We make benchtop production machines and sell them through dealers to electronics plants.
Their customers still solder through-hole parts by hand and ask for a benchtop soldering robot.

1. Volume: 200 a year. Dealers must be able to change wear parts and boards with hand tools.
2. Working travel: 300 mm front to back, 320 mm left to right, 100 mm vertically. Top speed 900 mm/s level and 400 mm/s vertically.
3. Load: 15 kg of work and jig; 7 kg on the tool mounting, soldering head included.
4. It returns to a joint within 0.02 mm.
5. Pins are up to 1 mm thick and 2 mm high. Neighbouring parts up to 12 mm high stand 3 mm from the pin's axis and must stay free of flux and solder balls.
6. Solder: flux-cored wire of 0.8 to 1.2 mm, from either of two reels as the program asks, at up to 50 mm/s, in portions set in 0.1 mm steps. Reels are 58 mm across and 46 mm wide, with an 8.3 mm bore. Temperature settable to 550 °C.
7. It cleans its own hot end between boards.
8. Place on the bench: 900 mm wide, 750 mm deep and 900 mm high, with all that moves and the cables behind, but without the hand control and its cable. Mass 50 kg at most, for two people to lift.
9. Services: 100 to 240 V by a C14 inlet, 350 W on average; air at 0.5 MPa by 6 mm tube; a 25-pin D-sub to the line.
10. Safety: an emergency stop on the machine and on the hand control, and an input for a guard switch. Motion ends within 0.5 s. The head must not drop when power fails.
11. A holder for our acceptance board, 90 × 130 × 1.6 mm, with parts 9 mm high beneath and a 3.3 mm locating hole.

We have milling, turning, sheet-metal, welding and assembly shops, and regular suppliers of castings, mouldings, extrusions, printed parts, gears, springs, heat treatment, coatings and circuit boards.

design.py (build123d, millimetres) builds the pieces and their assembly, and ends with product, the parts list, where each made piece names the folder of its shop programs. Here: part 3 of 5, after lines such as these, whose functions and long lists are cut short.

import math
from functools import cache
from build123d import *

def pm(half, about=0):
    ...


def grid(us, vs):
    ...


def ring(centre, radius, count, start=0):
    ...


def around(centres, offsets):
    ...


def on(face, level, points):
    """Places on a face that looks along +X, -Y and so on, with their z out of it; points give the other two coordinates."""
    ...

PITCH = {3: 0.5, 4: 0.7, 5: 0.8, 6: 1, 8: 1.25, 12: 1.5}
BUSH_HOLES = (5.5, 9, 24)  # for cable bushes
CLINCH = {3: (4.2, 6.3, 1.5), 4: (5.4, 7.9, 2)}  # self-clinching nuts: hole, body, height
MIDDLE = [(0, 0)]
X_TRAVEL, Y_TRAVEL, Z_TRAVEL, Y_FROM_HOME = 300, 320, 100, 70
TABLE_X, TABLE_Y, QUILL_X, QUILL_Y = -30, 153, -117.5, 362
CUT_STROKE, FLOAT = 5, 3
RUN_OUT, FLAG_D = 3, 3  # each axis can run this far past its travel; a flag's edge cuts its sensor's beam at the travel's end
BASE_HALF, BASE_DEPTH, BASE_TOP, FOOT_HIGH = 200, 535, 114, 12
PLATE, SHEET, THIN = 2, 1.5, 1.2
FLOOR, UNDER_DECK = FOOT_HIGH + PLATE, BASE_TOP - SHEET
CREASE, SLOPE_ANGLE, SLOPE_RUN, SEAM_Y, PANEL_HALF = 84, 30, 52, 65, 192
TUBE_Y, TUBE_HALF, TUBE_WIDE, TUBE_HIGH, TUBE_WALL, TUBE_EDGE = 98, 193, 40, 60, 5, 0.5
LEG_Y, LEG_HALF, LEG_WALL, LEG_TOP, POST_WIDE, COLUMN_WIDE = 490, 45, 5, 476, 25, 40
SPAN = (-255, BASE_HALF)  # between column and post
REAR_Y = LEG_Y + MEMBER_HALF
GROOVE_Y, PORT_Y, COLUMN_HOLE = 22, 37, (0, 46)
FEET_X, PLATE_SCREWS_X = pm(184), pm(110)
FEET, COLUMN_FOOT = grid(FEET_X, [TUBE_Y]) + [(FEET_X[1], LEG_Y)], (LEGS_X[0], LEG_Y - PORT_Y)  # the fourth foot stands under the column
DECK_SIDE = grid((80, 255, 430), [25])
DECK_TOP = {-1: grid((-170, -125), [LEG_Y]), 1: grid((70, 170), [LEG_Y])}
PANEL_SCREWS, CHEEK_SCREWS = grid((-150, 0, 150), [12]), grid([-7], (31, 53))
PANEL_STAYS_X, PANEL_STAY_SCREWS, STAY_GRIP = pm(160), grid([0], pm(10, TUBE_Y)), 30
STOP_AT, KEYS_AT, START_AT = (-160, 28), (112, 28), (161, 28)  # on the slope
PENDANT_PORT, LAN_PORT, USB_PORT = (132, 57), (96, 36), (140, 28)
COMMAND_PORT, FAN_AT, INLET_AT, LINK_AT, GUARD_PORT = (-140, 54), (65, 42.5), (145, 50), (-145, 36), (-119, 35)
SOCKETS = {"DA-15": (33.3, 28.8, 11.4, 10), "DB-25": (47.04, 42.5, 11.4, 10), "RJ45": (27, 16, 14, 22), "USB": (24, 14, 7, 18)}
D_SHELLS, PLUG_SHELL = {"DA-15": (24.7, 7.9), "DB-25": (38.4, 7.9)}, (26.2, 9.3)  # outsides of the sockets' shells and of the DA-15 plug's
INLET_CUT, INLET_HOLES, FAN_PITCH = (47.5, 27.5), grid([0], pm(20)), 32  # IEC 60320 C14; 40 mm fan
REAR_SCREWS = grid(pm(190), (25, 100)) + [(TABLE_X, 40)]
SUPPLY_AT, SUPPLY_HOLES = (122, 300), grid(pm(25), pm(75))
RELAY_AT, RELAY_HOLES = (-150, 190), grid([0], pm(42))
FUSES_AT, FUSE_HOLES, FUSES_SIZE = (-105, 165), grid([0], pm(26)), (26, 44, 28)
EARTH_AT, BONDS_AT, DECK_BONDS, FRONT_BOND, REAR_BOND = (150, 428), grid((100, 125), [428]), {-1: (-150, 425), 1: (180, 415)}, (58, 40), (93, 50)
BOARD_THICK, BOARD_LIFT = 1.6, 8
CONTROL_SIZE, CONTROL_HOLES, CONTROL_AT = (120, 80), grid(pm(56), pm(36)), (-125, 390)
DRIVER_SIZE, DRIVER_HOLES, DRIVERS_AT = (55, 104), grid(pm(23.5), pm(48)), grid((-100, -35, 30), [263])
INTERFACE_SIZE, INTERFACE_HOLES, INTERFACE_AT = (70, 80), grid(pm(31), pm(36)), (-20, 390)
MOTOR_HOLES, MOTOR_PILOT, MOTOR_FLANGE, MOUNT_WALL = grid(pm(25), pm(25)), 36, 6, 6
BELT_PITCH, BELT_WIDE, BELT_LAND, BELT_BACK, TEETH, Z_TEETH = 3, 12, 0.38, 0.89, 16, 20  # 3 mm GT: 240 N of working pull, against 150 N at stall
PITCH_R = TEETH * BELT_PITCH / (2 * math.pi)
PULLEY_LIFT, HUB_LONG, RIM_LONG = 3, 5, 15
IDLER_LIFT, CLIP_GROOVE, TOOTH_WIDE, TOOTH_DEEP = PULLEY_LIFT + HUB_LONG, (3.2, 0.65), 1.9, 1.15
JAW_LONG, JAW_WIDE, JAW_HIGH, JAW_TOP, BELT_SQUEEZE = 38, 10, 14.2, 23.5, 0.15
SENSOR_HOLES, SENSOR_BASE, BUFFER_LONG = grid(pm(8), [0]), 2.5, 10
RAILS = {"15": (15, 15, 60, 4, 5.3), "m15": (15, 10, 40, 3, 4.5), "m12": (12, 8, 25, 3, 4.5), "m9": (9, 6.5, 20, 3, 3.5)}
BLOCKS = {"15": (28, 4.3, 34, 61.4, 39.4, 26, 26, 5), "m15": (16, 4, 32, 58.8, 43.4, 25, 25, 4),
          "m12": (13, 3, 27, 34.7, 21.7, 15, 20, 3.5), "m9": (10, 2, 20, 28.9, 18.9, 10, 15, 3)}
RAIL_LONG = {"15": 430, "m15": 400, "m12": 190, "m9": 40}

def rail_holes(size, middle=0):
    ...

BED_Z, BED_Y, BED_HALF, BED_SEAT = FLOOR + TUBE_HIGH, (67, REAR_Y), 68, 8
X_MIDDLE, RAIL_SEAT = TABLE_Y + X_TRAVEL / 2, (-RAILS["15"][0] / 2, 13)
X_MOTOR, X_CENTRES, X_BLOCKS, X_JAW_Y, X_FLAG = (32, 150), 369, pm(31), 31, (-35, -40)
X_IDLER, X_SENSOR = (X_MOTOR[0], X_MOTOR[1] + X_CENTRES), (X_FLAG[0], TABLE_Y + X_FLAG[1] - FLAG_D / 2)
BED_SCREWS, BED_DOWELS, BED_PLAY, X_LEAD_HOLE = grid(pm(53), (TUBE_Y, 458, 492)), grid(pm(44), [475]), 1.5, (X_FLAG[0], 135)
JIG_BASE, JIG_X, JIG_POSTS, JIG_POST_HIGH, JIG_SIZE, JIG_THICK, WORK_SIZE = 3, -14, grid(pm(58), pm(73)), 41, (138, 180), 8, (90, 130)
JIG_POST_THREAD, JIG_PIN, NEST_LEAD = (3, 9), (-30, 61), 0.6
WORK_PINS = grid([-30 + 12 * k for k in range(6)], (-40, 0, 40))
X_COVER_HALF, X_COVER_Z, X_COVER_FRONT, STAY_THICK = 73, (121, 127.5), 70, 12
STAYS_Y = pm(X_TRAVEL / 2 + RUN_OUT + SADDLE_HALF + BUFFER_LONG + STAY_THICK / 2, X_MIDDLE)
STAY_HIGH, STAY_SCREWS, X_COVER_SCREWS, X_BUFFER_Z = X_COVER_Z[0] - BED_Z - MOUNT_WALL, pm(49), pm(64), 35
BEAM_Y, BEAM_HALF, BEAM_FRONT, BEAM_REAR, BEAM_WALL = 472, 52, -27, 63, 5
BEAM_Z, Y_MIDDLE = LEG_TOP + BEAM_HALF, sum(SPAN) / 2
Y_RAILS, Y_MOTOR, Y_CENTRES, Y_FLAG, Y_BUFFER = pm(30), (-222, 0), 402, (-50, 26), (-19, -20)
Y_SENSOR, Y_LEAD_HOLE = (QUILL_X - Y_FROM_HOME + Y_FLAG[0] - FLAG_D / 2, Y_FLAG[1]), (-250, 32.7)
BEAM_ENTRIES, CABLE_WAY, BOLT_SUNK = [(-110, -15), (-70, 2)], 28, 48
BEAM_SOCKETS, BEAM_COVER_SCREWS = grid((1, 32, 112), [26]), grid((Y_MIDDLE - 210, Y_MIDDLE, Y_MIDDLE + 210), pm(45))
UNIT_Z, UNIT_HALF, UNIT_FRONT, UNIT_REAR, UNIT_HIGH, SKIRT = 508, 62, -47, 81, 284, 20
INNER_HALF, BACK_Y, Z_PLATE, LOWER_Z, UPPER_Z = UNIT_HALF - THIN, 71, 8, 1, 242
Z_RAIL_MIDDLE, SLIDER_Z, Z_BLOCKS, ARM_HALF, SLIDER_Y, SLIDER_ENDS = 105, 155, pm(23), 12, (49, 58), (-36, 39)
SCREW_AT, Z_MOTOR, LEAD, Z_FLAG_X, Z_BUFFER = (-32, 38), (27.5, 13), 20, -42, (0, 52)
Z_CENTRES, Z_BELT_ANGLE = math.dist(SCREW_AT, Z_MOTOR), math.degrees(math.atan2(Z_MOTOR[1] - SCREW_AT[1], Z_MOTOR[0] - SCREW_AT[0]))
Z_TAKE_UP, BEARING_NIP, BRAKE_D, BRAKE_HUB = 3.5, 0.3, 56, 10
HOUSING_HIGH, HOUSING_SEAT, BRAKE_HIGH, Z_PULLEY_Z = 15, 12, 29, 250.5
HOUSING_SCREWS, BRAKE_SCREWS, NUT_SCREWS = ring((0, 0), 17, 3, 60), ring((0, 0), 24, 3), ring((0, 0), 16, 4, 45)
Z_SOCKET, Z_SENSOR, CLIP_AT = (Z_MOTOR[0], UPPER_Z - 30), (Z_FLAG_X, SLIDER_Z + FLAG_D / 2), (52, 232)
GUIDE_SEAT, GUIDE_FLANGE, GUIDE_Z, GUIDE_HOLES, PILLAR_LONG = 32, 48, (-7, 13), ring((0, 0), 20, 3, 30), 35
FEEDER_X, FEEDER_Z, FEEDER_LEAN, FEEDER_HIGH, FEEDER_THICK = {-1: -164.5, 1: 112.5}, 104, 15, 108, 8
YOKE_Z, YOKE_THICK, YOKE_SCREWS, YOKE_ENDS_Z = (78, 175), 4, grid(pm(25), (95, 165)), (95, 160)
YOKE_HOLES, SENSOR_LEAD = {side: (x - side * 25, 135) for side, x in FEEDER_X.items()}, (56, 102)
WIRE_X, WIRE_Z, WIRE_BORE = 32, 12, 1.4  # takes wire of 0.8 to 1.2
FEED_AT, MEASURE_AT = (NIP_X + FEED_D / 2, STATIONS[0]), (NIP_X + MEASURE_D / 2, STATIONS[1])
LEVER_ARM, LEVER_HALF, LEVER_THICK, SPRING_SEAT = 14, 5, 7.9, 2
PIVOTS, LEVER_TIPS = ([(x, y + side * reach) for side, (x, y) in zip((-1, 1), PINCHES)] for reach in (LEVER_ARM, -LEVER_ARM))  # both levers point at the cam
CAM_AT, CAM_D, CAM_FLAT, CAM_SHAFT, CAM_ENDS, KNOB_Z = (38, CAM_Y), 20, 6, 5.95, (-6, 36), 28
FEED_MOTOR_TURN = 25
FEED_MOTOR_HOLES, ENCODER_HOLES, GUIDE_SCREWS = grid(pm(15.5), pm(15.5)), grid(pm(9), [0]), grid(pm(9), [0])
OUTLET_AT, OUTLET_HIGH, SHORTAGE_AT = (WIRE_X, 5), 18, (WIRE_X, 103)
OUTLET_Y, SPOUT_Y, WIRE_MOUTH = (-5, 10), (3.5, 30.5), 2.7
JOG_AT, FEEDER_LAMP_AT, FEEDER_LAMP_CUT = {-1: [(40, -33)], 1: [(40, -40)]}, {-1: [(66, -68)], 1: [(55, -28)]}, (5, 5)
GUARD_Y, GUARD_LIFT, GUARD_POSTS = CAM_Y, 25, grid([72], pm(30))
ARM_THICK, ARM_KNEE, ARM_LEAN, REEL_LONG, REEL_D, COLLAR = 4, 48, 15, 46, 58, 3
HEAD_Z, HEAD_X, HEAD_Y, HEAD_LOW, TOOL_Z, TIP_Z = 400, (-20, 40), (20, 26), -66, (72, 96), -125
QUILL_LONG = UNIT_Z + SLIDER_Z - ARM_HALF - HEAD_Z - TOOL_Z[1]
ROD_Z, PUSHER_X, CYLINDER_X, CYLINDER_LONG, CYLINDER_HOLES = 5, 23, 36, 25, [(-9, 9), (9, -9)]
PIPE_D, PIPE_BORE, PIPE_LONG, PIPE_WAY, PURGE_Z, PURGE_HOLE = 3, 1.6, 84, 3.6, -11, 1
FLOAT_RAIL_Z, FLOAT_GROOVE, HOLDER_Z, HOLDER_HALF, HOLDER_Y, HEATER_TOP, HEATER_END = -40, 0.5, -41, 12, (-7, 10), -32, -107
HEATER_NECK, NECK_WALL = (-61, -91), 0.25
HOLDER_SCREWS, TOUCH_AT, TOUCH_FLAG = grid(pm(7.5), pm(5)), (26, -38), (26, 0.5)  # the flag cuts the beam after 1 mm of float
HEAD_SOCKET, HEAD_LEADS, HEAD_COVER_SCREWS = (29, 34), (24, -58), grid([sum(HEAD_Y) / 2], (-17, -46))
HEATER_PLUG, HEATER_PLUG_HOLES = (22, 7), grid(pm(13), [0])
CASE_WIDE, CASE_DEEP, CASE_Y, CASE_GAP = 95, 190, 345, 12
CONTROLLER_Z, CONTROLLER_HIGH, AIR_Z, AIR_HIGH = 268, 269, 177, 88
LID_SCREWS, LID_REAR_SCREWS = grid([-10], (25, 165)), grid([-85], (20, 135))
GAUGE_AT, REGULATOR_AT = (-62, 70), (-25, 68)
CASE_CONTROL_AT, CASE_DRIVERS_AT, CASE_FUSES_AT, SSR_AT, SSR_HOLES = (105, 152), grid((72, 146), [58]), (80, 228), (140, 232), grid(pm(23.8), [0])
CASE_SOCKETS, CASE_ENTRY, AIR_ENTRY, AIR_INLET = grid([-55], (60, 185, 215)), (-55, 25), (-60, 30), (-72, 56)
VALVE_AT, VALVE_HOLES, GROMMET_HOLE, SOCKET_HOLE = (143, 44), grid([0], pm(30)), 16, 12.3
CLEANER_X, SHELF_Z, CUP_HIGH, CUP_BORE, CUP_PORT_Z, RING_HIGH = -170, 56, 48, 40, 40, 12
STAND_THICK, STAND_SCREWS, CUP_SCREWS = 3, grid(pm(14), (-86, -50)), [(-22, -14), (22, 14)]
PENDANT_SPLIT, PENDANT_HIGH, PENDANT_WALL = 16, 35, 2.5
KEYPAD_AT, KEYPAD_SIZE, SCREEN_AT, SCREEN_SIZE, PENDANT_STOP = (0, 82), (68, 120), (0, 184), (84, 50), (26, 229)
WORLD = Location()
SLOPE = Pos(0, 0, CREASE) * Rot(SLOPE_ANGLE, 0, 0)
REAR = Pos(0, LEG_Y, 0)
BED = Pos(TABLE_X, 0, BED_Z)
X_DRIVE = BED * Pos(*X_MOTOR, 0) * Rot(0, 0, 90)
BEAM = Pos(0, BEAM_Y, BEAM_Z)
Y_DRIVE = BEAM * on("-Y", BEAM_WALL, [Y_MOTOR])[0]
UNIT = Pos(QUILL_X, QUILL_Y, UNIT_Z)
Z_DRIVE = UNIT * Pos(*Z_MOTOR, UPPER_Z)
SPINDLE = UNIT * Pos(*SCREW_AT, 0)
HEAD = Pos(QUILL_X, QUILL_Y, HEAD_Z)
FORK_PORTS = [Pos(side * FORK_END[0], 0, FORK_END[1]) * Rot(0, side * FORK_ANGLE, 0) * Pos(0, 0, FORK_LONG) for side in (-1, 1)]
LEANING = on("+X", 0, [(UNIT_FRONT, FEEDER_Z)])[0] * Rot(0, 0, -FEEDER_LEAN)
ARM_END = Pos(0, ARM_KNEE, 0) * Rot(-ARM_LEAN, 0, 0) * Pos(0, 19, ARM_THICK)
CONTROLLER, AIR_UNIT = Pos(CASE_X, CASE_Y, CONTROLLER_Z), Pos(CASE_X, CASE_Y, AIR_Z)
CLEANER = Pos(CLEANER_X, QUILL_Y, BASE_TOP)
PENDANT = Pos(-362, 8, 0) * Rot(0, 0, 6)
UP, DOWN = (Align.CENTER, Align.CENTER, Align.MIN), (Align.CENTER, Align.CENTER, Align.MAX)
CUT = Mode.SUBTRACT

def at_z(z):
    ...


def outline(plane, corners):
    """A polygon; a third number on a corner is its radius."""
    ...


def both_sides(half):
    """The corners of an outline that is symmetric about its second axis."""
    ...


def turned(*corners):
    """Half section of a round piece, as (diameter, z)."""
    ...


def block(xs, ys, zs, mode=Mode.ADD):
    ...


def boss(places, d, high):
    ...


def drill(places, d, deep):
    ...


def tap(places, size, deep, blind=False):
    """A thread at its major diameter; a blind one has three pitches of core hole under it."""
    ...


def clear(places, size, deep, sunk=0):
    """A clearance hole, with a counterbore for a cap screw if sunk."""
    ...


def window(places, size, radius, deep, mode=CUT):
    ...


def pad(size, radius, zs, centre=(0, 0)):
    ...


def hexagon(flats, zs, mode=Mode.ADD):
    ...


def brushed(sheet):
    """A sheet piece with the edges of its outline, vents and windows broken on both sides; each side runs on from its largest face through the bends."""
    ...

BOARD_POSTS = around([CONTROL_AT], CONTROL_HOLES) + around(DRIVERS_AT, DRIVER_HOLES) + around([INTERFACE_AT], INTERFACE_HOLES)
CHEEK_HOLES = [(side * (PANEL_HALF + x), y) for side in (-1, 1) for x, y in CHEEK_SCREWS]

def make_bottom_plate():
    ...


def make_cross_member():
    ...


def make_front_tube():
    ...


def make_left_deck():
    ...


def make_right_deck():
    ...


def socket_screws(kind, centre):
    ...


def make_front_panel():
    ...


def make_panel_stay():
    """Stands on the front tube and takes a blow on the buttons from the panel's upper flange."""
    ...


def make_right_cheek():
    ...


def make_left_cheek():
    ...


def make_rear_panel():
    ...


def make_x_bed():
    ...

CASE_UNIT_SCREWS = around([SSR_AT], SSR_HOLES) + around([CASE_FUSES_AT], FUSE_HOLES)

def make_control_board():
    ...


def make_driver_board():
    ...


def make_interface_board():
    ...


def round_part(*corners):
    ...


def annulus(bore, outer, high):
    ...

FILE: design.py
@cache
def make_screw(spec):
    kind, size = spec.split()
    d, long = (float(v) for v in size.lstrip("M").split("x"))
    head = {3: 5.5, 4: 7, 5: 8.5, 6: 10, 8: 13}.get(d)
    shank = [(0, -long), (0.76 * d, -long), (d, 0.12 * d - long)]
    if kind == "ISO4762":
        corners = shank + [(d, 0), (head, 0), (head, 0.9 * d), (head - 0.2 * d, d), (0, d)]
    elif kind == "ISO7380":
        corners = shank + [(d, 0), (1.9 * d, 0), (1.9 * d, 0.12 * d), (1.5 * d, 0.38 * d), (0.9 * d, 0.55 * d), (0, 0.55 * d)]
    elif kind == "ISO10642":
        corners = shank + [(d, -0.62 * d), (2.24 * d, 0), (0, 0)]
    elif kind == "ISO4026":
        corners = shank + [(d, 0), (0, 0)]
    else:
        corners = [(0, -long), (0.6, -long), (d, 0.8 * d - long), (d, 0), (5.5, 0), (5.5, 1.4), (3.6, 2.4), (0, 2.4)]
    top = corners[-1][1]
    with BuildPart() as screw:
        revolve(turned(*corners), Axis.Z)
        hexagon(d * {"ISO4762": 0.8, "ISO4026": 0.5}.get(kind, 0.65), (top - 0.45 * d, top), CUT)
    return screw.part


def make_shoulder_screw():
    with BuildPart() as screw:
        revolve(turned((0, -5), (3, -5), (3, 0), (3.96, 0), (3.96, 8), (7, 8), (7, 11), (0, 11)), Axis.Z)
        hexagon(2.5, (9, 11), CUT)
    return screw.part


@cache
def make_dowel(d, long):
    return round_part((0, 0), (0.8 * d, 0), (d, 0.1 * d), (d, long - 0.1 * d), (0.8 * d, long), (0, long))


@cache
def make_nut(d, flats, high, locking_ring=0):
    with BuildPart() as nut:
        hexagon(flats, (0, high))
        boss([WORLD], flats - 1, high + locking_ring)
        drill(on("-Z", 0, MIDDLE), d, high + locking_ring)
    return nut.part


def make_e_clip():
    with BuildPart() as clip:
        with BuildSketch():
            Circle(3.5)
            Circle(1.6, mode=CUT)
            Rectangle(4, 2.7, align=(Align.MIN, Align.CENTER), mode=CUT)
        extrude(amount=0.6)
    return clip.part


def make_thrust_outer_ring():
    return round_part((13.9, 1), (17.5, 1), (17.5, 0), (22, 0), (22, 7), (17.5, 7), (17.5, 6), (13.9, 6))


def make_cable_bush(hole, wall):
    tip = -wall - 2
    with BuildPart() as bush:
        revolve(turned((0, tip), (hole - 0.06, tip), (hole - 0.06, 0), (hole + 1.5, 0), (hole + 1.5, 0.8), (0, 0.8)), Axis.Z)
        extrude(outline(Plane.XZ, both_sides([(hole / 2 - 0.3, tip), (hole / 2 + 0.4, -wall)])), 0.75, both=True)  # barbs
        drill(on("+Z", 0.8, MIDDLE), hole - 1.6, 1 - tip)
    return bush.part


def make_grommet():
    return round_part((12, 2), (20, 2, 1), (20, 0), (GROMMET_HOLE, 0), (GROMMET_HOLE, -SHEET), (17.4, -SHEET), (13.6, -SHEET - 2), (13.6, -8), (12, -8))


def make_cable_tie():
    with BuildPart() as tie:
        add(annulus(13.6, 15.8, 3.6))
        block((7.3, 11.5), pm(2.5), (0, 3.6))
    return tie.part


def make_harness_clip():
    with BuildPart() as clip:
        block(pm(5), (-14, 5), (0, 2.5))
        boss(on("+X", -5, [(-14, 8.3)]), 16.4, 10)
        drill(on("+X", 5, [(-14, 8.3)]), 14, 10)
        drill(on("+Z", 2.5, MIDDLE), 3.4, 2.5)
    return clip.part


def make_tie_mount():
    with BuildPart() as mount:
        pad((20, 20), 1.5, (0, 1.5))
        pad((9, 9), 1, (0, 4))
        block(pm(5), pm(2), (1.5, 3), CUT)
    return mount.part


def make_pillar(d, flats, high, stud):
    with BuildPart() as pillar:
        hexagon(flats, (0, high))
        Cylinder(d / 2, stud, align=DOWN)
        drill(on("+Z", high, MIDDLE), d, min(high - 0.5, 8))
    return pillar.part


def rail_profile(size, play=0):
    half, high = RAILS[size][0] / 2 + play, RAILS[size][1]
    waist = half - 0.12 * high
    return outline(Plane.YZ, both_sides([(half, -play), (half, 0.45 * high), (waist, 0.58 * high), (waist, 0.68 * high), (half, 0.8 * high), (half, high + play)]))


def make_rail(size):
    _, high, _, screw, sunk = RAILS[size]
    with BuildPart() as rail:
        extrude(rail_profile(size), RAIL_LONG[size] / 2, both=True)
        clear(on("+Z", high, grid(rail_holes(size), [0])), screw, high, sunk)
    return rail.part


def block_holes(size):
    top, *_, along, across, _ = BLOCKS[size]
    return on("+Z", top, grid(pm(along / 2), pm(across / 2)))


def make_rail_block(size):
    top, under, wide, long, steel, _, _, deep = BLOCKS[size]
    with BuildPart() as runner:
        block(pm(steel / 2), pm(wide / 2), (under, top))
        block(pm(long / 2), pm(wide / 2 - 0.4), (under, top - 0.6))  # end caps with wipers
        extrude(rail_profile(size, 0.15), long / 2, both=True, mode=CUT)
        tap(block_holes(size), RAILS[size][3], deep)
    return runner.part


def make_axis_motor():  # 60 mm frame: M4 on a 50 square, pilot 36
    with BuildPart() as motor:
        pad((60, 60), 4, (-56, 0))
        window(on("-Z", -56, grid(pm(30), pm(30))), (19, 19), 4.5, 56 - MOTOR_FLANGE)
        boss([WORLD], MOTOR_PILOT, 1.5)
        drill(on("+Z", 1.5, MIDDLE), 8.1, 52)
        drill(on("+Z", -12, MIDDLE), 33, 32)
        clear(on("+Z", 0, MOTOR_HOLES), 4, MOTOR_FLANGE)
        window(MOTOR_SOCKET, (14, 8), 0, 6)
    return motor.part


def make_shaft(d, long, rotor, low, high):
    with BuildPart() as shaft:
        revolve(turned((0, low), (rotor, low), (rotor, high), (d, high), (d, long - 0.4), (d - 0.8, long), (0, long)), Axis.Z)
        block(pm(d), (d / 2 - 0.5, d), (2.5, long), CUT)
    return shaft.part


def make_feed_motor():  # NEMA 17: M3 on a 31 square, pilot 22
    with BuildPart() as motor:
        pad((42, 42), 5, (-34, 0))
        boss([WORLD], 22, 2)
        drill(on("+Z", 2, MIDDLE), 5.1, 30)
        drill(on("+Z", -8, MIDDLE), 23, 18)
        tap(on("+Z", 0, FEED_MOTOR_HOLES), 3, 4.5)
        window(FEED_SOCKET, (12, 4.5), 0, 5)
    return motor.part

def make_encoder():
    with BuildPart() as encoder:
        revolve(turned((0, -20), (25, -20), (25, 0), (9, 0), (9, 2), (5.1, 2), (5.1, -8), (19, -8), (19, -10), (0, -10)), Axis.Z)
        tap(on("+Z", 0, ENCODER_HOLES), 3, 4.5)
        window(on("-Z", -20, MIDDLE), (10, 4.5), 0, 5)  # socket
    return encoder.part


def toothed_rim(teeth, z):
    tip = teeth * BELT_PITCH / (2 * math.pi) - BELT_LAND
    with BuildSketch(at_z(z)) as rim:
        Circle(tip)
        with PolarLocations(tip, teeth, 180 / teeth):
            Rectangle(2 * TOOTH_DEEP, TOOTH_WIDE, mode=CUT)
    extrude(rim.sketch, RIM_LONG)
    boss([Pos(0, 0, z), Pos(0, 0, z + RIM_LONG - 1)], round(2 * tip + 3.5), 1)


def make_pulley(teeth, bore):
    with BuildPart() as pulley:
        Cylinder(8, HUB_LONG, align=UP)
        toothed_rim(teeth, HUB_LONG)
        drill(on("-Z", 0, MIDDLE), bore, HUB_LONG + RIM_LONG)
        tap(on("+Y", 8, [(0, HUB_LONG / 2)]), 3, 8)
    return pulley.part


def make_idler():
    with BuildPart() as idler:
        toothed_rim(TEETH, 0)
        drill(on("-Z", 0, MIDDLE) + on("+Z", RIM_LONG, MIDDLE), 8.99, 4)
        drill(on("-Z", 0, MIDDLE), 7.5, RIM_LONG)
    return idler.part


def make_belt(teeth, centres):
    pitch_d = teeth * BELT_PITCH / math.pi
    with BuildPart() as belt:
        with BuildSketch(), Locations((centres / 2, 0)):
            SlotCenterToCenter(centres, pitch_d + 2 * BELT_BACK)
            SlotCenterToCenter(centres, pitch_d - 2 * BELT_LAND, mode=CUT)
        extrude(amount=BELT_WIDE / 2, both=True)
    return belt.part


HOUSING_Z, THRUST_Z, NUT_Z = UPPER_Z - BEARING_NIP - HOUSING_HIGH, UPPER_Z - BEARING_NIP - HOUSING_SEAT, SLIDER_Z - ARM_HALF
BRAKE_KEY = on("+Y", 2.8, [(0, HOUSING_Z - BRAKE_HUB / 2)])[0]  # DIN 6885, 2 x 2 x 8


def make_ball_screw():
    foot, top = LOWER_Z + Z_PLATE, Z_PULLEY_Z + HUB_LONG + RIM_LONG
    with BuildPart() as screw:
        revolve(turned((0, foot - 6), (7.2, foot - 6), (8, foot - 5.6), (8, foot + 0.5), (10, foot + 0.5), (10, foot + 6), (12, foot + 6), (12, 198), (10, 198),
                       (10, HOUSING_Z - BRAKE_HUB), (8, HOUSING_Z - BRAKE_HUB), (8, Z_PULLEY_Z), (6, Z_PULLEY_Z), (6, top - 0.4), (5.2, top), (0, top)), Axis.Z)
        window([BRAKE_KEY * Pos(0, 0, 2)], (2, 8), 0.9, 2)
        block(pm(3), (2.5, 3), (Z_PULLEY_Z, top), CUT)  # flat for the pulley
    return screw.part


def make_key():
    with BuildPart() as key:
        pad((2, 8), 0.9, (0, 2))
    return key.part


def make_ball_nut():
    with BuildPart() as nut:
        revolve(turned((12, -10), (40, -10), (40, 0), (24, 0), (24, 29.5), (23, 30), (12, 30)), Axis.Z)
        Box(40, 30, 60, mode=Mode.INTERSECT)
        clear(on("+Z", 0, NUT_SCREWS), 4, 10)
    return nut.part


def make_brake():
    with BuildPart() as brake:
        revolve(turned((42, 0), (BRAKE_D, 0), (BRAKE_D, -BRAKE_HIGH), (16, -BRAKE_HIGH), (16, -5.2), (42, -5.2)), Axis.Z)
        drill(on("+Z", 0, BRAKE_SCREWS), 3.2, BRAKE_HIGH)
        window(BRAKE_SOCKET, (7, 4.5), 0, 4)
    return brake.part


def make_brake_disc():
    with BuildPart() as disc:
        revolve(turned((8, 0), (14, 0), (14, -0.1), (41, -0.1), (41, -5.1), (14, -5.1), (14, -BRAKE_HUB), (8, -BRAKE_HUB)), Axis.Z)
        block(pm(1), (0, 5), (-BRAKE_HUB, 0), CUT)
    return disc.part


def make_photo_sensor():
    with BuildPart() as sensor:
        pad((22, 7), 1, (0, SENSOR_BASE))
        for side in (-1, 1):
            block((side * 2.2, side * 5), pm(3), (0, 9.5))
        drill(on("+Z", SENSOR_BASE, SENSOR_HOLES), 3.2, SENSOR_BASE)
    return sensor.part


def make_shortage_sensor():
    with BuildPart() as sensor:
        pad((26, 8), 1, (0, 4))
        pad((11, 8), 1, (0, 15))
        drill(on("+Z", 4, GUIDE_SCREWS), 3.2, 4)
        drill(on("+Y", 4, [(0, WIRE_Z - ARM_THICK)]), 2.5, 8)
    return sensor.part


def make_cylinder():
    with BuildPart() as body:
        pad((29, 29), 3, (0, CYLINDER_LONG))
        drill(on("-Z", 0, MIDDLE), 8.06, 8)
        drill(on("-Z", 7, MIDDLE), 16.06, 6 + CUT_STROKE)
        drill(on("+Z", CYLINDER_LONG, CYLINDER_HOLES), 3.4, CYLINDER_LONG)
        tap(CYLINDER_PORT, 5, 4.5)
        drill(CYLINDER_PORT, 1.5, 8)
    return body.part


def make_push_in():
    with BuildPart() as fitting:
        revolve(turned((2.2, -3.5), (5, -3.5), (5, 0), (7.8, 0), (7.8, 13), (6, 13), (6, 14.5), (8.5, 14.5), (8.5, 16), (2.2, 16)), Axis.Z)
        hexagon(8, (0, 5))
        drill(on("+Z", 16, MIDDLE), 2.2, 20)
        drill(on("+Z", 16, MIDDLE), 4.1, 13)
    return fitting.part


@cache
def make_round_socket():
    return round_part((0, -9), (12, -9), (12, 0), (16, 0), (16, 3), (12, 3), (12, 12), (0, 12))


@cache
def make_round_plug(long=38):
    return round_part((12, 4), (15, 4), (15, 14), (13, 15), (13, max(long - 8, 15.5)), (9, long), (0, long), (0, 12), (12, 12))


def make_breather():
    with BuildPart() as breather:
        Cylinder(6, 7, align=DOWN)
        hexagon(15, (0, 5))
        drill(on("-Z", -7, MIDDLE), 9.5, 11)
    return breather.part


def make_cam_knob():
    with BuildPart() as knob:
        revolve(turned((6, 0), (17, 0), (17, 9.4), (15.8, 10), (0, 10), (0, 8.5), (6, 8.5)), Axis.Z)
        drill(on("+Z", 10, ring((0, 0), 9, 18)), 2, 10)
        tap(KNOB_SCREW, 3, 8.5)
    return knob.part


def make_jog_switch():
    with BuildPart() as switch:
        pad((13.2, 7.9), 0.5, (-THIN - 10, -THIN))
        revolve(turned((0, -THIN), (6, -THIN), (6, 7), (4.5, 7), (6, 21, 2), (0, 21)), Axis.Z)
    return switch.part


def make_heater():
    """Only the nose is heated; the neck's 7.6 mm2 of wall pass 2 W to the holder, which so stays near 65 C."""
    end, (top, low), hollow = HEATER_END, HEATER_NECK, 9.98 - 2 * NECK_WALL
    return round_part((PIPE_WAY, HEATER_TOP), (9.98, HEATER_TOP), (9.98, low - 1), (7, low - 1), (7, end + 4), (6, end + 4), (6, end), (4.05, end), (4.05, -95), (3.2, -95),
                      (PIPE_WAY, low), (hollow, low), (hollow, top), (PIPE_WAY, top))


def make_sleeve():
    with BuildPart() as sleeve:
        revolve(turned((3.2, -95), (4, -95), (4, HEATER_END), (5.3, HEATER_END), (5.3, HEATER_END - 2), (4, HEATER_END - 2), (4, TIP_Z), (PIPE_BORE, TIP_Z), (PIPE_BORE, -97)), Axis.Z)
        drill(on("+X", 2, [(0, HEATER_END - 5)]), 0.8, 4)  # fume vents
    return sleeve.part


def make_socket(kind):
    pitch, wide, high, deep = SOCKETS[kind]
    shell, nose = (D_SHELLS[kind], 4.7) if kind in D_SHELLS else ((wide - 0.6, high - 0.6), 0.5)
    with BuildPart() as socket:
        pad((pitch + 6, max(shell[1] + 3, 12.5)), 1, (-SHEET - 4, -SHEET))
        pad(shell, 1, (-SHEET - deep, nose))
        window(on("+Z", nose, MIDDLE), [s - 2 for s in shell], 0.5, 6)
        tap(on("+Z", -SHEET, socket_screws(kind, (0, 0))), 3, 4)
    return socket.part


def make_pendant_plug():
    with BuildPart() as plug:
        pad(PLUG_SHELL, 1.5, (-1, 5))
        window(on("+Z", 5, MIDDLE), [s + 0.5 for s in D_SHELLS["DA-15"]], 1, 6)
        pad((SOCKETS["DA-15"][0] + 7, 15), 3, (5, 13))
        extrude(outline(Plane.XZ, both_sides([(13, 13), (13, 28, 4), (7, 42, 2)])), 7.5, both=True)
        drill(on("+Z", 13, socket_screws("DA-15", (0, 0))), 3.2, 8)
    return plug.part


def make_snap_in(cut, bezel, deep, proud=2, button=0):
    """A panel unit with a bezel in front, its body behind and a sprung catch on each side."""
    with BuildPart() as unit:
        pad(bezel, 1, (0, proud))
        pad((cut[0] - 0.3, cut[1] - 0.3), 0, (-deep, 0))
        extrude(outline(Plane.XZ, both_sides([(cut[0] / 2 - 0.2, -SHEET - 3), (cut[0] / 2 + 0.4, -SHEET)])), 1.5, both=True)
        if button:
            extrude(outline(Plane.YZ, [(1.5 - cut[1] / 2, proud), (cut[1] / 2 - 1.5, proud), (cut[1] / 2 - 2, proud + button), (0, proud + 1), (1.5 - cut[1] / 2, proud + 0.5)]), cut[0] / 2 - 1.5, both=True)
        else:
            window(on("+Z", proud, [(0, cut[1] / 10)]), (0.85 * cut[0], 0.6 * cut[1]), 0.5, 0.6)
    return unit.part


def make_box_unit(size, holes, d, ears=None):
    """A cased unit that stands on z = 0, screwed through its ears or from below."""
    with BuildPart() as unit:
        pad(size[:2], 1.5, (0, size[2]))
        if ears:
            pad(ears[:2], 1.5, (0, ears[2]))
        drill(on("-Z", 0, holes), d, ears[2] if ears else 5)
    return unit.part


def make_power_supply():
    with BuildPart() as supply:
        add(make_box_unit((115, 215, 30), SUPPLY_HOLES, 4))
        block(pm(45), (93, 108), (14, 30), CUT)  # terminal strip
        window(on("+Z", 22, grid(range(-35, 36, 10), [100])), (1.2, 14), 0, 8, Mode.ADD)
        drill(on("+Z", 30, [(0, -55)]), 58, 2)
    return supply.part


def make_inlet():
    with BuildPart() as inlet:
        pad((51.5, 31), 3, (0, 3))
        pad((12, 50), 5, (0, 3))
        pad([s - 0.4 for s in INLET_CUT], 1, (-40, 0))
        extrude(outline(at_z(3), [(-22, -8), (2, -8), (2, 3), (-3, 8), (-17, 8), (-22, 3)]), -16, mode=CUT)
        window(on("+Z", -1, [(-17, -2), (-10, 2), (-3, -2)]), (2, 4), 0, 12, Mode.ADD)
        pad((9, 16), 1, (3, 6), (17, 0))  # mains switch
        window(on("+Z", 3, [(7, 0)]), (6, 22), 0.5, 0.6)  # fuse drawer
        drill(on("+Z", 3, INLET_HOLES), 3.4, 3)
    return inlet.part


def make_fan():
    with BuildPart() as fan:
        pad((40, 40), 4, (-10, 0))
        drill([WORLD], 38, 10)
        Cylinder(10, 10, align=DOWN)
        with Locations((0, 0, -5)), PolarLocations(14.3, 7):
            Box(10.2, 0.8, 9, rotation=(45, 0, 0))
        tap(FAN_HOLES, 3, 10)
    return fan.part


def make_keypad(size, radius, keys, key_size, screen=None):
    with BuildPart() as keypad:
        pad(size, radius, (0, 0.8))
        window(on("+Z", 1.4, keys), key_size, 1.5, 0.6, Mode.ADD)
        if screen:
            pad((31, 25), 2, (-10, 0))
            window(on("+Z", 0.8, [screen]), (26, 14), 1, 0.3)
    return keypad.part


def make_screen():
    with BuildPart() as screen:
        pad(SCREEN_SIZE, 2, (0, 1))
        pad([s - 8 for s in SCREEN_SIZE], 1, (-9, 0))
    return screen.part


def make_work():
    with BuildPart() as work:
        pad(WORK_SIZE, 4, (0, BOARD_THICK))
        boss(on("+Z", BOARD_THICK, WORK_PINS), 0.8, 1.8)
        drill(on("+Z", BOARD_THICK, [JIG_PIN]), 3.3, BOARD_THICK)
        window(on("+Z", 0, grid([0], (-40, 0, 40))), (70, 8), 0, 9, Mode.ADD)
    return work.part


MOTOR_SOCKET = on("+X", 30, [(0, -30)])
FEED_SOCKET, BRAKE_SOCKET = on("+X", 21, [(0, -30)]), on("-Y", -BRAKE_D / 2, [(0, -15)])
CYLINDER_PORT = on("-X", -14.5, [(0, 16)])
KNOB_SCREW = on("+Y", 8.5, [(0, 4)])
FAN_HOLES = on("+Z", 0, grid(pm(FAN_PITCH / 2), pm(FAN_PITCH / 2)))

# ================================================================ parts list
ALU, PROFILE, ALU_SHEET, STEEL, STAINLESS, TOOL_STEEL = "aluminium 6061-T6", "aluminium 6063-T6", "aluminium 5052-H32", "steel DC01", "stainless steel 303", "tool steel O1"
ALLOY_STEEL = "alloy steel 42CrMo4"  # bar, quenched and tempered
WHITE, IVORY, NAVY, GREY, SILVER = "#eeece8 paint", "#ebe6dc plastic", "#2c3644 paint", "#a4a8b0 paint", "anodised aluminium"
PIECES, PLACES, BODIES = {}, {}, {"frame": []}


def made(material, finish, **more):
    return {"material": material, "finish": finish, **more}


def bought(name, material=None, finish=None, grams=None, **more):
    return {"bought": name, **({"material": material, "finish": finish, "grams": grams} if material else {}), **more}


def threads(places, d, long, male=False, pitch=None):
    return [{"male": male, "d": d, "pitch": pitch or PITCH[d], "from": point(p), "to": point(p, 0, 0, -long)} for p in places]


def axial(z, d, long, male=False, pitch=None):
    return threads([Pos(0, 0, z)], d, long, male, pitch)


def point(frame, x=0, y=0, z=0):
    return [round(v, 3) for v in (frame * Pos(x, y, z)).position]


def way(frame, x=0, y=0, z=1):
    return [round(v, 6) for v in (frame * Pos(x, y, z)).position - frame.position]


def within(frames, places):
    return [f * p for f in (frames if isinstance(frames, list) else [frames]) for p in (places if isinstance(places, list) else [places])]


def fit(name, shape, places, entry, body="frame"):
    """Copies of a piece. With several bodies, the places are split among them in equal runs, in order."""
    places, bodies = within(WORLD, places), [body] if isinstance(body, str) else body
    PIECES[name] = entry if "bought" in entry else {"folder": name.lower().replace(" ", "_"), **entry}
    PLACES[name] = places
    for k in range(len(places)):
        BODIES.setdefault(bodies[k * len(bodies) // len(places)], []).append(f"{name}-{k + 1}")
    return [place * shape for place in places]


def screws(name, spec, frames, places, body="frame"):
    return fit(name, make_screw(spec), within(frames, places), bought(spec) | ({"finish": "zinc steel"} if "ISO7380" in spec else {}), body)


def dowels(name, d, long, frames, places, body="frame"):
    return fit(name, make_dowel(d, long), within(frames, places), bought(f"ISO2338 {d}x{long}"), body)


def clinch_nuts(name, size, frames, places, body="frame"):
    hole, outer, high = CLINCH[size]
    nut = round_part((size, -0.9), (hole, -0.9), (hole, 0), (outer, 0), (outer, high), (size, high))
    return fit(name, nut, within(frames, places), bought(f"CLINCH M{size}"), body)


def bushes(name, hole, wall, places, grams, body="frame"):
    entry = bought(f"nylon snap-in cable bush for a {hole} mm hole in a {wall} mm wall", "PA6", "black plastic", grams)
    return fit(name, make_cable_bush(hole, wall), places, entry, body)


def rail_screws(size):
    return on("+Z", RAILS[size][1] - RAILS[size][4], grid(rail_holes(size), [0]))


def feeder(side):
    return UNIT * Pos(FEEDER_X[side], 0, 0) * LEANING


def on_feeder(side, x, y, z=0, over=(0, 180, 0)):
    """A place on a feeder plate with z out of it; on the left, parts lie turned over."""
    return feeder(side) * Pos(x, y, side * z) * (Rot(*over) if side < 0 else WORLD)


def on_feeders(points, z=0, over=(0, 180, 0)):
    return [on_feeder(side, x, y, z, over) for side in (-1, 1) for x, y in points]


def on_hoods(points):
    """Places on the hoods' fronts; points holds a list for each side."""
    return [feeder(side) * place for side in (-1, 1) for place in on("-X", -THIN, [(y, side * z) for y, z in points[side]])]


def sided(*names):
    return [f"{side} {name}" for side in ("left", "right") for name in names]


END_OVER = (180, 0, 0)
DRIVES = [X_DRIVE, Y_DRIVE]
MOTORS = DRIVES + [Z_DRIVE * Rot(0, 0, 90)]
MOTOR_SOCKETS = within(MOTORS, MOTOR_SOCKET)
IDLERS = [X_DRIVE * Pos(X_CENTRES, 0, 0), Y_DRIVE * Pos(Y_CENTRES, 0, 0)]
BELT_Z = HUB_LONG + RIM_LONG / 2
Z_PULLEYS = [MOTORS[2] * Pos(0, 0, Z_PULLEY_Z - UPPER_Z), SPINDLE * Pos(0, 0, Z_PULLEY_Z)]
Z_BELT = Z_PULLEYS[1] * Pos(0, 0, BELT_Z) * Rot(0, 0, Z_BELT_ANGLE)
PULLEY_SCREWS = within(within(DRIVES, Pos(0, 0, PULLEY_LIFT)) + Z_PULLEYS[:1], on("+Y", 7.5, [(0, HUB_LONG / 2)])) + within(Z_PULLEYS[1], on("+Y", 6.5, [(0, HUB_LONG / 2)]))
X_RAIL = BED * Pos(0, X_MIDDLE, BED_SEAT) * Rot(0, 0, 90)
Y_RAIL = within(BEAM, on("-Y", 0, grid([Y_MIDDLE], Y_RAILS)))
Z_RAIL = UNIT * on("-Y", BACK_Y, [(0, Z_RAIL_MIDDLE)])[0] * Rot(0, 0, 90)
FLOAT_RAIL = HEAD * on("-Y", HEAD_Y[0] + FLOAT_GROOVE, [(0, FLOAT_RAIL_Z)])[0] * Rot(0, 0, 90)
STAYS = [BED * Pos(0, y, MOUNT_WALL) * Rot(0, 0, turn) for y, turn in zip(STAYS_Y, (0, 180))]
BUFFERS = (within(STAYS, on("+Y", STAY_THICK / 2, [(0, X_BUFFER_Z)])) + within(BEAM, on("+X", SPAN[0], [Y_BUFFER]) + on("-X", SPAN[1], [Y_BUFFER]))
           + within(UNIT, on("+Z", LOWER_Z + Z_PLATE - RUN_OUT, [Z_BUFFER]) + on("-Z", UPPER_Z - PILLAR_LONG, [Z_BUFFER])))
SENSORS = [BED * Pos(*X_SENSOR, MOUNT_WALL), BEAM * on("-Y", -6, [Y_SENSOR])[0] * Rot(0, 0, 90),
           UNIT * on("-Y", BACK_Y, [Z_SENSOR])[0], HEAD * on("-Y", HEAD_Y[0], [TOUCH_AT])[0]]
SENSOR_BODIES = ["frame", "frame", "carriage", "slide"]
OUTER = (SPAN[0] - COLUMN_WIDE, SPAN[1] + POST_WIDE)
REAR_FACE, FLANGE_INSIDE = REAR_Y + SHEET, BASE_HALF - SHEET - PLATE
PANEL_STAYS = [Pos(x, 0, 0) for x in PANEL_STAYS_X]
EARTH_TAGS = on("+Z", FLOOR, [EARTH_AT] + BONDS_AT) + on("+Y", SHEET, [FRONT_BOND]) + on("-Y", REAR_Y, [REAR_BOND]) + on("-Z", UNDER_DECK, DECK_BONDS.values())
EARTH_STUDS = within(EARTH_TAGS[:3], Pos(0, 0, -PLATE)) + within(EARTH_TAGS[3:], Pos(0, 0, -SHEET))
STOPS = [SLOPE * Pos(STOP_AT), PENDANT * Pos(*PENDANT_STOP, PENDANT_HIGH)]
CONTROL_BOARDS = [Pos(*CONTROL_AT, FOOT_HIGH + BOARD_LIFT)] + within(CONTROLLER, on("-X", -BOARD_LIFT, [CASE_CONTROL_AT]))
DRIVER_BOARDS = on("+Z", FOOT_HIGH + BOARD_LIFT, DRIVERS_AT) + within(CONTROLLER, on("-X", -BOARD_LIFT, CASE_DRIVERS_AT))
GROMMETS = (on("+Y", REAR_FACE, [LINK_AT]) + within(BEAM, on("+Y", BEAM_REAR, BEAM_ENTRIES))
            + within(CONTROLLER, on("+Y", CASE_DEEP, [CASE_ENTRY])) + within(AIR_UNIT, on("+Y", CASE_DEEP, [AIR_ENTRY])))
ARCH_PORTS, CASE_PORTS = within(BEAM, on("+Z", BEAM_HALF, BEAM_SOCKETS)), within(CONTROLLER, on("+Y", CASE_DEEP, CASE_SOCKETS))
FEEDER_PORTS, POWER_PORTS = [ARCH_PORTS[0], CASE_PORTS[1]], [ARCH_PORTS[2], CASE_PORTS[0], CASE_PORTS[2]]
Z_PORTS, INTERLOCK = [ARCH_PORTS[1]] + within(UNIT, on("+Y", UNIT_REAR, [Z_SOCKET])), on("+Y", REAR_FACE, [GUARD_PORT])[0]
INTERFACE_BOARD = Pos(*INTERFACE_AT, FOOT_HIGH + BOARD_LIFT)
FUSE_BLOCKS = [Pos(*FUSES_AT, FLOOR)] + within(CONTROLLER, on("-X", -SHEET, [CASE_FUSES_AT]))
QUILL, QUILL_GUIDE = HEAD * Pos(0, 0, TOOL_Z[1] + QUILL_LONG / 2), UNIT * Pos(0, 0, LOWER_Z + Z_PLATE)
REEL_ARMS = on_feeders([SHORTAGE_AT])
REELS = within(REEL_ARMS, ARM_END * Pos(0, 0, COLLAR))
CLAMPS = [X_DRIVE * Pos(TABLE_Y + X_JAW_Y - X_MOTOR[1], 0, JAW_TOP), Y_DRIVE * Pos(QUILL_X - Y_MOTOR[0], 0, JAW_TOP) * Rot(0, 0, 180)]
BELTS, JAWS = within(DRIVES, Pos(0, 0, PULLEY_LIFT + BELT_Z)), within(CLAMPS, Pos(0, BELT_LAND - PITCH_R, 0))
BUSHES = within(BED, on("+Z", MOUNT_WALL, [X_LEAD_HOLE])) + within(HEAD, on("+Y", HEAD_Y[1], [HEAD_LEADS])) + within(UNIT, on("+Y", UNIT_REAR + YOKE_THICK, YOKE_HOLES.values()))
CLIP = UNIT * on("+X", UNIT_HALF, [CLIP_AT])[0]
GUARDS = on_feeders([(0, GUARD_Y)], 0, END_OVER)
FEED_ROLLERS, MEASURING_ROLLERS = (within(on_feeders([centre], 0, END_OVER), Rot(0, 0, -90)) for centre in (FEED_AT, MEASURE_AT))
LEVERS = sided("feed lever", "measure lever")
LEVER_PLACES = [place * Rot(turn, 0, 0) for place, turn in zip(on_feeders(PIVOTS, LEVER_THICK / 2, (0, 0, 0)), (0, 180) * 2)]
FEED_MOTORS = [on_feeder(side, *FEED_AT, -FEEDER_THICK, END_OVER) * Rot(0, 0, side * FEED_MOTOR_TURN) for side in (-1, 1)]
BRIDGES, JOG_SWITCHES, FEEDER_LAMPS = on_feeders([CAM_AT], 0, END_OVER), on_hoods(JOG_AT), on_hoods(FEEDER_LAMP_AT)
CAMS, KNOBS = within(BRIDGES, Rot(0, 0, 180)), within(BRIDGES, Pos(0, 0, KNOB_Z))
CYLINDER = HEAD * on("+X", CYLINDER_X, [(0, ROD_Z)])[0]
HEAD_PLUG = HEAD * on("-Y", HEAD_Y[0], [HEAD_SOCKET])[0]
HEATER_PORT = HEAD * on("+Y", HEAD_Y[1], [HEATER_PLUG])[0]
CUP = CLEANER * Pos(0, 0, SHELF_Z)
FITTINGS = (within(on_feeders([OUTLET_AT]), on("-Y", OUTLET_Y[0], [(0, WIRE_Z)])) + within(HEAD, FORK_PORTS) + within(CYLINDER, CYLINDER_PORT)
            + within(CUP, on("-X", -30, [(0, CUP_PORT_Z)])) + within(HEAD, on("-Y", -13, [(0, PURGE_Z)])))
REGULATOR, BULKHEAD = AIR_UNIT * on("-Y", 0, [REGULATOR_AT])[0], AIR_UNIT * on("+Y", CASE_DEEP, [AIR_INLET])[0]
PANEL_NUTS = [STOPS[0] * Pos(0, 0, -SHEET - 4), STOPS[1] * Pos(0, 0, -PENDANT_WALL - 4), SLOPE * Pos(*START_AT, -SHEET - 4), REGULATOR, BULKHEAD * Pos(0, 0, -SHEET - 4)]

AXIS_MOTOR = "five-phase stepper motor 60 x 56, D shaft 8, 1.15 N m, 24 V 2.4 A"
FEED_MOTOR = "NEMA stepper motor 17, 42 x 34, D shaft 5, 0.26 N m, 24 V 0.8 A"
ENCODER, BALL_SCREW = "rotary encoder 25 mm, 600 pulses, D shaft 5, 24 V", "ball screw and nut 12 x 20, C5, preloaded, 2.5 kN"
BRAKE, AIR_CYLINDER = "spring-applied holding brake 1 N m, 24 V 9 W, keyed bore 8, 56 across", "compact air cylinder 16 x 5, spring return, 0.5 MPa"
THRUST_BEARING, STOP_BUTTON = "angular contact ball bearing 708, 8 x 22 x 7", "emergency stop switch with yellow collar, hole 16, mushroom 30, latching, two NC contacts"
SOLDER = "reel of flux-cored solder wire 0.8 mm, 400 g"
POWER_POLES, Z_POLES, FEEDER_POLES = "Y-coded, 4 x 6 A and 4 signal poles", "keyed, 10 poles, 2.5 A", "keyed, 20 poles, 1 A"
GUIDES = {size: f"profile rail and carriage {size.replace('m', 'miniature ')}, preloaded, {long} long" for size, long in RAIL_LONG.items()}
SHOULDER_SCREW = bought("shoulder screw 4 x 8, M3, hardened and ground", "alloy steel", "black steel", 2, threads=axial(0, 3, 5, True))
HUB_THREAD = threads(on("+Y", 8, [(0, HUB_LONG / 2)]), 3, 4)


def rail_entry(size, grams):
    return bought(GUIDES[size], "bearing steel", "ground steel", grams)


def block_entry(size, grams):
    return bought(GUIDES[size], "bearing steel", "ground steel", grams, threads=threads(block_holes(size), RAILS[size][3], BLOCKS[size][-1]))


def pulley_entry(teeth, bore, grams):
    return bought(f"timing pulley 3 mm GT, {teeth} teeth, 12 mm belt, bore {bore}", "aluminium 6061", "aluminium", grams, threads=HUB_THREAD)


def belt_entry(teeth, centres, kind):
    long = round(2 * centres + teeth * BELT_PITCH)
    return bought(f"timing belt round-tooth 3 mm, 12 wide, {kind}, {long} long", "rubber", "black rubber", round(0.027 * long), flexible=True)


def round_socket_entry(poles):
    return bought(f"circular panel socket M12, {poles}", "brass", "nickel", 12, threads=axial(0, 12, 9, True) + axial(12, 12, 9, True, 1))


def round_plug_entry(poles, grams=14):
    return bought(f"circular cable plug M12, {poles}", "PA6", "black plastic", grams, threads=axial(12, 12, 8, pitch=1))


def socket_entry(kind, grams, more=""):
    return bought(f"{kind} panel socket{more}", "steel", "nickel", grams, threads=threads(on("+Z", -SHEET, socket_screws(kind, (0, 0))), 3, 4))


def pillar_entry(name, d, high, stud, grams):
    return bought(f"{name} M{d} x {high}, male and female", "brass", "nickel", grams, threads=axial(0, d, stud, True) + axial(high, d, min(high - 0.5, 8)))


if __name__ == "__main__":
    assembly = Compound(children=[
        *fit("Bottom plate", brushed(make_bottom_plate()), WORLD, made(STEEL, "zinc steel")),  # Bottom plate
        *fit("Cross member", make_cross_member(), REAR, made(PROFILE, SILVER)),  # Cross member
        *fit("Front tube", make_front_tube(), Pos(0, TUBE_Y, FLOOR + TUBE_HIGH / 2), made(PROFILE, "aluminium")),  # Front tube
        *screws("Plate screw", "ISO7380 M5x8", WORLD, on("-Z", FOOT_HIGH, grid(PLATE_SCREWS_X, (TUBE_Y, LEG_Y)))),  # Plate screw
        *fit("Foot", round_part((12, 0), (28, 0), (32, FOOT_HIGH), (6.2, FOOT_HIGH), (6.2, 7), (12, 7)), on("+Z", 0, FEET + [COLUMN_FOOT]), bought("rubber foot 32 x 12 with steel washer", "rubber", "black rubber", 12)),  # Foot
        *screws("Foot screw", "ISO4762 M5x12", WORLD, on("-Z", 7, FEET)),  # Foot screw
        *screws("Column foot screw", "ISO4762 M6x20", WORLD, on("-Z", 7, [COLUMN_FOOT])),  # Column foot screw
        *fit("Base standoff", annulus(3, 4.2, BOARD_LIFT), on("+Z", FOOT_HIGH, BOARD_POSTS), bought("STANDOFF M3x8")),  # Base standoff
        *fit("Control board", make_control_board(), CONTROL_BOARDS, made("FR4", "green plastic")),  # Control board
        *fit("Driver board", make_driver_board(), DRIVER_BOARDS, made("FR4", "green plastic")),  # Driver board
        *fit("Interface board", make_interface_board(), INTERFACE_BOARD, made("FR4", "green plastic")),  # Interface board
        *screws("Base board screw", "ISO7380 M3x6", WORLD, on("+Z", FOOT_HIGH + BOARD_LIFT + BOARD_THICK, BOARD_POSTS)),  # Base board screw

        *fit("Power supply", make_power_supply(), Pos(*SUPPLY_AT, FLOOR), bought("enclosed power supply 90 to 264 V AC, 24 V 350 W, 14.6 A, 29 A for 5 s, 215 x 115 x 30", "aluminium", "aluminium", 900, threads=threads(on("-Z", 0, SUPPLY_HOLES), 4, 5))),  # Power supply
        *screws("Supply screw", "ISO7380 M4x6", WORLD, on("-Z", FOOT_HIGH, around([SUPPLY_AT], SUPPLY_HOLES))),  # Supply screw
        *fit("Safety relay", make_box_unit((30, 72, 58), RELAY_HOLES, 4.5, (30, 94, 4)), Pos(*RELAY_AT, FLOOR), bought("safety relay 24 V, two channels, force-guided contacts 10 A: two instant, three delayed 0.5 s", "PA6", "yellow plastic", 150)),  # Safety relay
        *screws("Relay screw", "ISO7380 M4x8", WORLD, on("+Z", FLOOR + 4, around([RELAY_AT], RELAY_HOLES))),  # Relay screw
        *fit("Fuse block", make_box_unit(FUSES_SIZE, FUSE_HOLES, 3.4, (12, 60, 3)), FUSE_BLOCKS, bought("fuse block with four mini blade fuses, common feed, 32 V 30 A", "PA6 V0", "black plastic", 30)),  # Fuse block
        *screws("Fuse block screw", "ISO7380 M3x8", FUSE_BLOCKS, on("+Z", 3, FUSE_HOLES)),  # Fuse block screw
        *fit("Earth stud", round_part((0, 0), (4, 0), (4, 9.5), (3.1, 10), (0, 10)), EARTH_STUDS, bought("STUD M4x10")),  # Earth stud
        *fit("Earth tag", annulus(4.3, 9, 0.8), EARTH_TAGS, bought("ring terminal M4 for the earth wire", "copper", "tin", 0.4)),  # Earth tag
        *fit("Earth washer", annulus(4.3, 8, 0.5), within(EARTH_TAGS, Pos(0, 0, 0.8)), bought("serrated lock washer 4.3 x 8 x 0.5", "spring steel", "zinc steel", 0.14)),  # Earth washer
        *fit("Earth nut", make_nut(4, 7, 3.2), within(EARTH_TAGS, Pos(0, 0, 1.3)), bought("ISO4032 M4")),  # Earth nut
        *clinch_nuts("Plate nut", 4, WORLD, on("-Z", FOOT_HIGH, around([RELAY_AT], RELAY_HOLES)) + on("-X", FLANGE_INSIDE, DECK_SIDE) + on("+X", -FLANGE_INSIDE, DECK_SIDE)),  # Plate nut
        *clinch_nuts("Fuse block nut", 3, WORLD, on("-Z", FOOT_HIGH, around([FUSES_AT], FUSE_HOLES))),  # Fuse block nut
        *clinch_nuts("Front nut", 3, WORLD, on("+Z", FLOOR + SHEET, PANEL_SCREWS)),  # Front nut
        *clinch_nuts("Deck nut", 3, CLEANER, on("-Z", -SHEET, STAND_SCREWS)),  # Deck nut
        *clinch_nuts("Clip nut", 3, CLIP, on("-Z", -THIN, MIDDLE), "carriage"),  # Clip nut
        *clinch_nuts("Controller nut", 3, CONTROLLER, on("-Z", CONTROLLER_HIGH - THIN - SHEET, LID_SCREWS) + on("+X", 0, CASE_UNIT_SCREWS)),  # Controller nut
        *clinch_nuts("Lid nut", 3, CONTROLLER, on("-Y", CASE_DEEP - SHEET - THIN, LID_REAR_SCREWS)),  # Lid nut
        *clinch_nuts("Air case nut", 3, AIR_UNIT, on("+Z", THIN + SHEET, LID_SCREWS) + on("+X", 0, around([VALVE_AT], VALVE_HOLES))),  # Air case nut
        *fit("Panel stay", make_panel_stay(), PANEL_STAYS, made(ALU, "aluminium")),  # Panel stay
        *screws("Panel stay screw", "ISO4762 M4x35", PANEL_STAYS, on("+Z", BED_Z + STAY_GRIP, PANEL_STAY_SCREWS)),  # Panel stay screw
        *fit("Front panel", brushed(make_front_panel()), WORLD, made(STEEL, NAVY)),  # Front panel
        *screws("Panel screw", "ISO7380 M3x6", WORLD, on("-Z", FOOT_HIGH, PANEL_SCREWS)),  # Panel screw
        *fit("Stop switch", round_part((0, -28), (15.6, -28), (15.6, -10), (16, -10), (16, 0), (36, 0), (36, 1), (22, 2), (20, 6), (13.1, 6), (13.1, 4), (14.1, 4), (14.1, -2), (0, -2)), STOPS, bought(STOP_BUTTON, "PA6", "#e0a040 plastic", 18, threads=axial(0, 16, 10, True, 1))),  # Stop switch
        *fit("Stop mushroom", round_part((0, 2), (14, 2), (14, 4), (13, 4), (13, 10.5), (24, 10.5), (30, 13), (30, 21, 5), (0, 23)), STOPS, bought(STOP_BUTTON, "PA6", "#c0282e plastic", 6), ["panel stop", "pendant stop"]),  # Stop mushroom
        *fit("Start button", round_part((0, -24), (15.6, -24), (15.6, -10), (16, -10), (16, 0), (27, 0), (26, 4), (21, 4), (21, 7, 1.5), (0, 7.5)), SLOPE * Pos(START_AT), bought("push button 16 mm, green, 1 NO, 24 V", "PA6", "#58c088 plastic", 12, threads=axial(0, 16, 10, True, 1))),  # Start button
        *fit("Panel nut", make_nut(16, 19, 4), PANEL_NUTS, bought("panel nut M16 x 1", "brass", "nickel", 4, threads=axial(4, 16, 4, pitch=1))),  # Panel nut
        *fit("Panel keypad", make_keypad((52, 44), 3, grid((-16, 0, 16), [-12]) + grid([18], (2, 14)), (10, 8), (-6, 6)), SLOPE * Pos(KEYS_AT), bought("self-adhesive membrane keypad with program number display", "PET", "#b8bcc4 plastic", 14)),  # Panel keypad
        *fit("Pendant socket", make_socket("DA-15"), on("-Y", 0, [PENDANT_PORT]), socket_entry("DA-15", 9)),  # Pendant socket
        *fit("Command socket", make_socket("DB-25"), on("+Y", REAR_FACE, [COMMAND_PORT]), socket_entry("DB-25", 13)),  # Command socket
        *fit("Jack screw", make_pillar(3, 5, 5, 6), on("-Y", 0, socket_screws("DA-15", PENDANT_PORT)) + on("+Y", REAR_FACE, socket_screws("DB-25", COMMAND_PORT)), pillar_entry("D-sub jack screw", 3, 5, 6, 1)),  # Jack screw
        *fit("Network socket", make_socket("RJ45"), on("-Y", 0, [LAN_PORT]), socket_entry("RJ45", 10, " with serial bridge, 3.3 V")),  # Network socket
        *fit("Memory socket", make_socket("USB"), on("-Y", 0, [USB_PORT]), socket_entry("USB", 7)),  # Memory socket
        *screws("Socket screw", "ISO7380 M3x6", WORLD, on("-Y", 0, socket_screws("RJ45", LAN_PORT) + socket_screws("USB", USB_PORT))),  # Socket screw
        *fit("Left cheek", make_left_cheek(), Pos(-PANEL_HALF, 0, 0), made("PA12", WHITE)),  # Left cheek
        *fit("Right cheek", make_right_cheek(), Pos(PANEL_HALF, 0, 0), made("PA12", WHITE)),  # Right cheek
        *screws("Cheek screw", "TAPPING 2.9x13", WORLD, on("-Z", FOOT_HIGH, CHEEK_HOLES)),  # Cheek screw
        *fit("Rear panel", brushed(make_rear_panel()), Pos(0, REAR_Y, 0), made(STEEL, WHITE)),  # Rear panel
        *screws("Rear screw", "ISO7380 M3x6", WORLD, on("+Y", REAR_FACE, REAR_SCREWS)),  # Rear screw
        *fit("Mains inlet", make_inlet(), on("+Y", REAR_FACE, [INLET_AT]), bought("IEC appliance inlet C14 with switch, fuse T6.3 A and filter, 250 V, screwed", "PA6 V0", "black plastic", 75)),  # Mains inlet
        *screws("Inlet screw", "ISO7380 M3x8", WORLD, on("+Y", REAR_FACE + 3, around([INLET_AT], INLET_HOLES))),  # Inlet screw
        *fit("Fan", make_fan(), on("+Y", REAR_Y, [FAN_AT]), bought("fan 40 x 10, 24 V 1.5 W, with M3 inserts", "PBT", "black plastic", 18, threads=threads(FAN_HOLES, 3, 10))),  # Fan
        *screws("Fan screw", "ISO7380 M3x8", on("+Y", REAR_FACE, [FAN_AT]), FAN_HOLES),  # Fan screw
        *fit("Interlock socket", make_round_socket(), INTERLOCK, round_socket_entry("A-coded, 4 poles")),  # Interlock socket
        *fit("Interlock plug", make_round_plug(18), INTERLOCK, round_plug_entry("A-coded, bridging both channels", 8)),  # Interlock plug
        *fit("Socket nut", make_nut(12, 15, 3), within([INTERLOCK] + CASE_PORTS, on("-Z", -SHEET, MIDDLE)), bought("lock nut M12 x 1.5 for panel sockets", "brass", "nickel", 2, threads=axial(3, 12, 3))),  # Socket nut
        *fit("Grommet", make_grommet(), GROMMETS, bought("rubber grommet with a tail, for a 16 mm hole, bore 12", "rubber", "black rubber", 1)),  # Grommet
        *fit("Cable tie", make_cable_tie(), within(GROMMETS, Pos(0, 0, -7.4)), bought("cable tie 3.6 x 140, nylon, 180 N", "PA6", "black plastic", 0.3, flexible=True)),  # Cable tie
        *bushes("Beam bush", BUSH_HOLES[0], BEAM_WALL, within(BEAM, on("-Y", 0, [Y_LEAD_HOLE])), 0.12),  # Beam bush
        *bushes("Feeder bush", BUSH_HOLES[0], FEEDER_THICK, on_feeders([SENSOR_LEAD]), 0.16, "carriage"),  # Feeder bush
        *bushes("Cable bush", BUSH_HOLES[1], MOUNT_WALL, BUSHES[:2], 0.22, ["frame", "slide"]),  # Cable bush
        *bushes("Yoke bush", BUSH_HOLES[1], YOKE_THICK, BUSHES[2:], 0.18, "carriage"),  # Yoke bush
        *bushes("Large cable bush", BUSH_HOLES[2], LEG_WALL, within(REAR, on("+X", SPAN[0], [COLUMN_HOLE])), 0.55),  # Large cable bush
        *fit("Left deck", brushed(make_left_deck()), WORLD, made(STEEL, WHITE)),  # Left deck
        *fit("Right deck", brushed(make_right_deck()), WORLD, made(STEEL, WHITE)),  # Right deck
        *screws("Deck screw", "ISO7380 M4x6", WORLD, on("-X", -BASE_HALF, DECK_SIDE) + on("+X", BASE_HALF, DECK_SIDE) + on("+Z", BASE_TOP, DECK_TOP[-1] + DECK_TOP[1])),  # Deck screw
        *fit("X bed", make_x_bed(), BED, made(PROFILE, "aluminium")),  # X bed
        *screws("Bed screw", "ISO4762 M5x14", BED, on("+Z", MOUNT_WALL, BED_SCREWS)),  # Bed screw
        *dowels("Bed dowel", 5, 12, BED, on("+Z", -7.5, BED_DOWELS)),  # Bed dowel
        *fit("X rail", make_rail("15"), X_RAIL, rail_entry("15", 620)),  # X rail
        *screws("X rail screw", "ISO4762 M4x16", X_RAIL, rail_screws("15")),  # X rail screw
        *fit("X block", make_rail_block("15"), [X_RAIL * Pos(y - X_TRAVEL / 2, 0, 0) for y in X_BLOCKS], block_entry("15", 180), "table"),  # X block
        *fit("Axis motor", make_axis_motor(), MOTORS, bought(AXIS_MOTOR, "laminated steel", "black paint", 570), ["frame", "frame", "carriage"]),  # Axis motor
        *fit("Axis rotor", make_shaft(8, 21, 32.6, -43.9, -12.1), MOTORS, bought(AXIS_MOTOR, "steel", "ground steel", 220), ["X motor", "Y motor", "Z motor"]),  # Axis rotor
        *screws("X motor screw", "ISO4762 M4x12", X_DRIVE, on("-Z", -MOTOR_FLANGE, MOTOR_HOLES)),  # X motor screw
        *screws("Z motor screw", "ISO4762 M4x20", Z_DRIVE, on("-Z", -MOTOR_FLANGE, MOTOR_HOLES), "carriage"),  # Z motor screw
        *fit("Z motor washer", annulus(4.3, 9, 0.8), within(Z_DRIVE, on("+Z", Z_PLATE, MOTOR_HOLES)), bought("ISO7089 M4"), "carriage"),  # Z motor washer
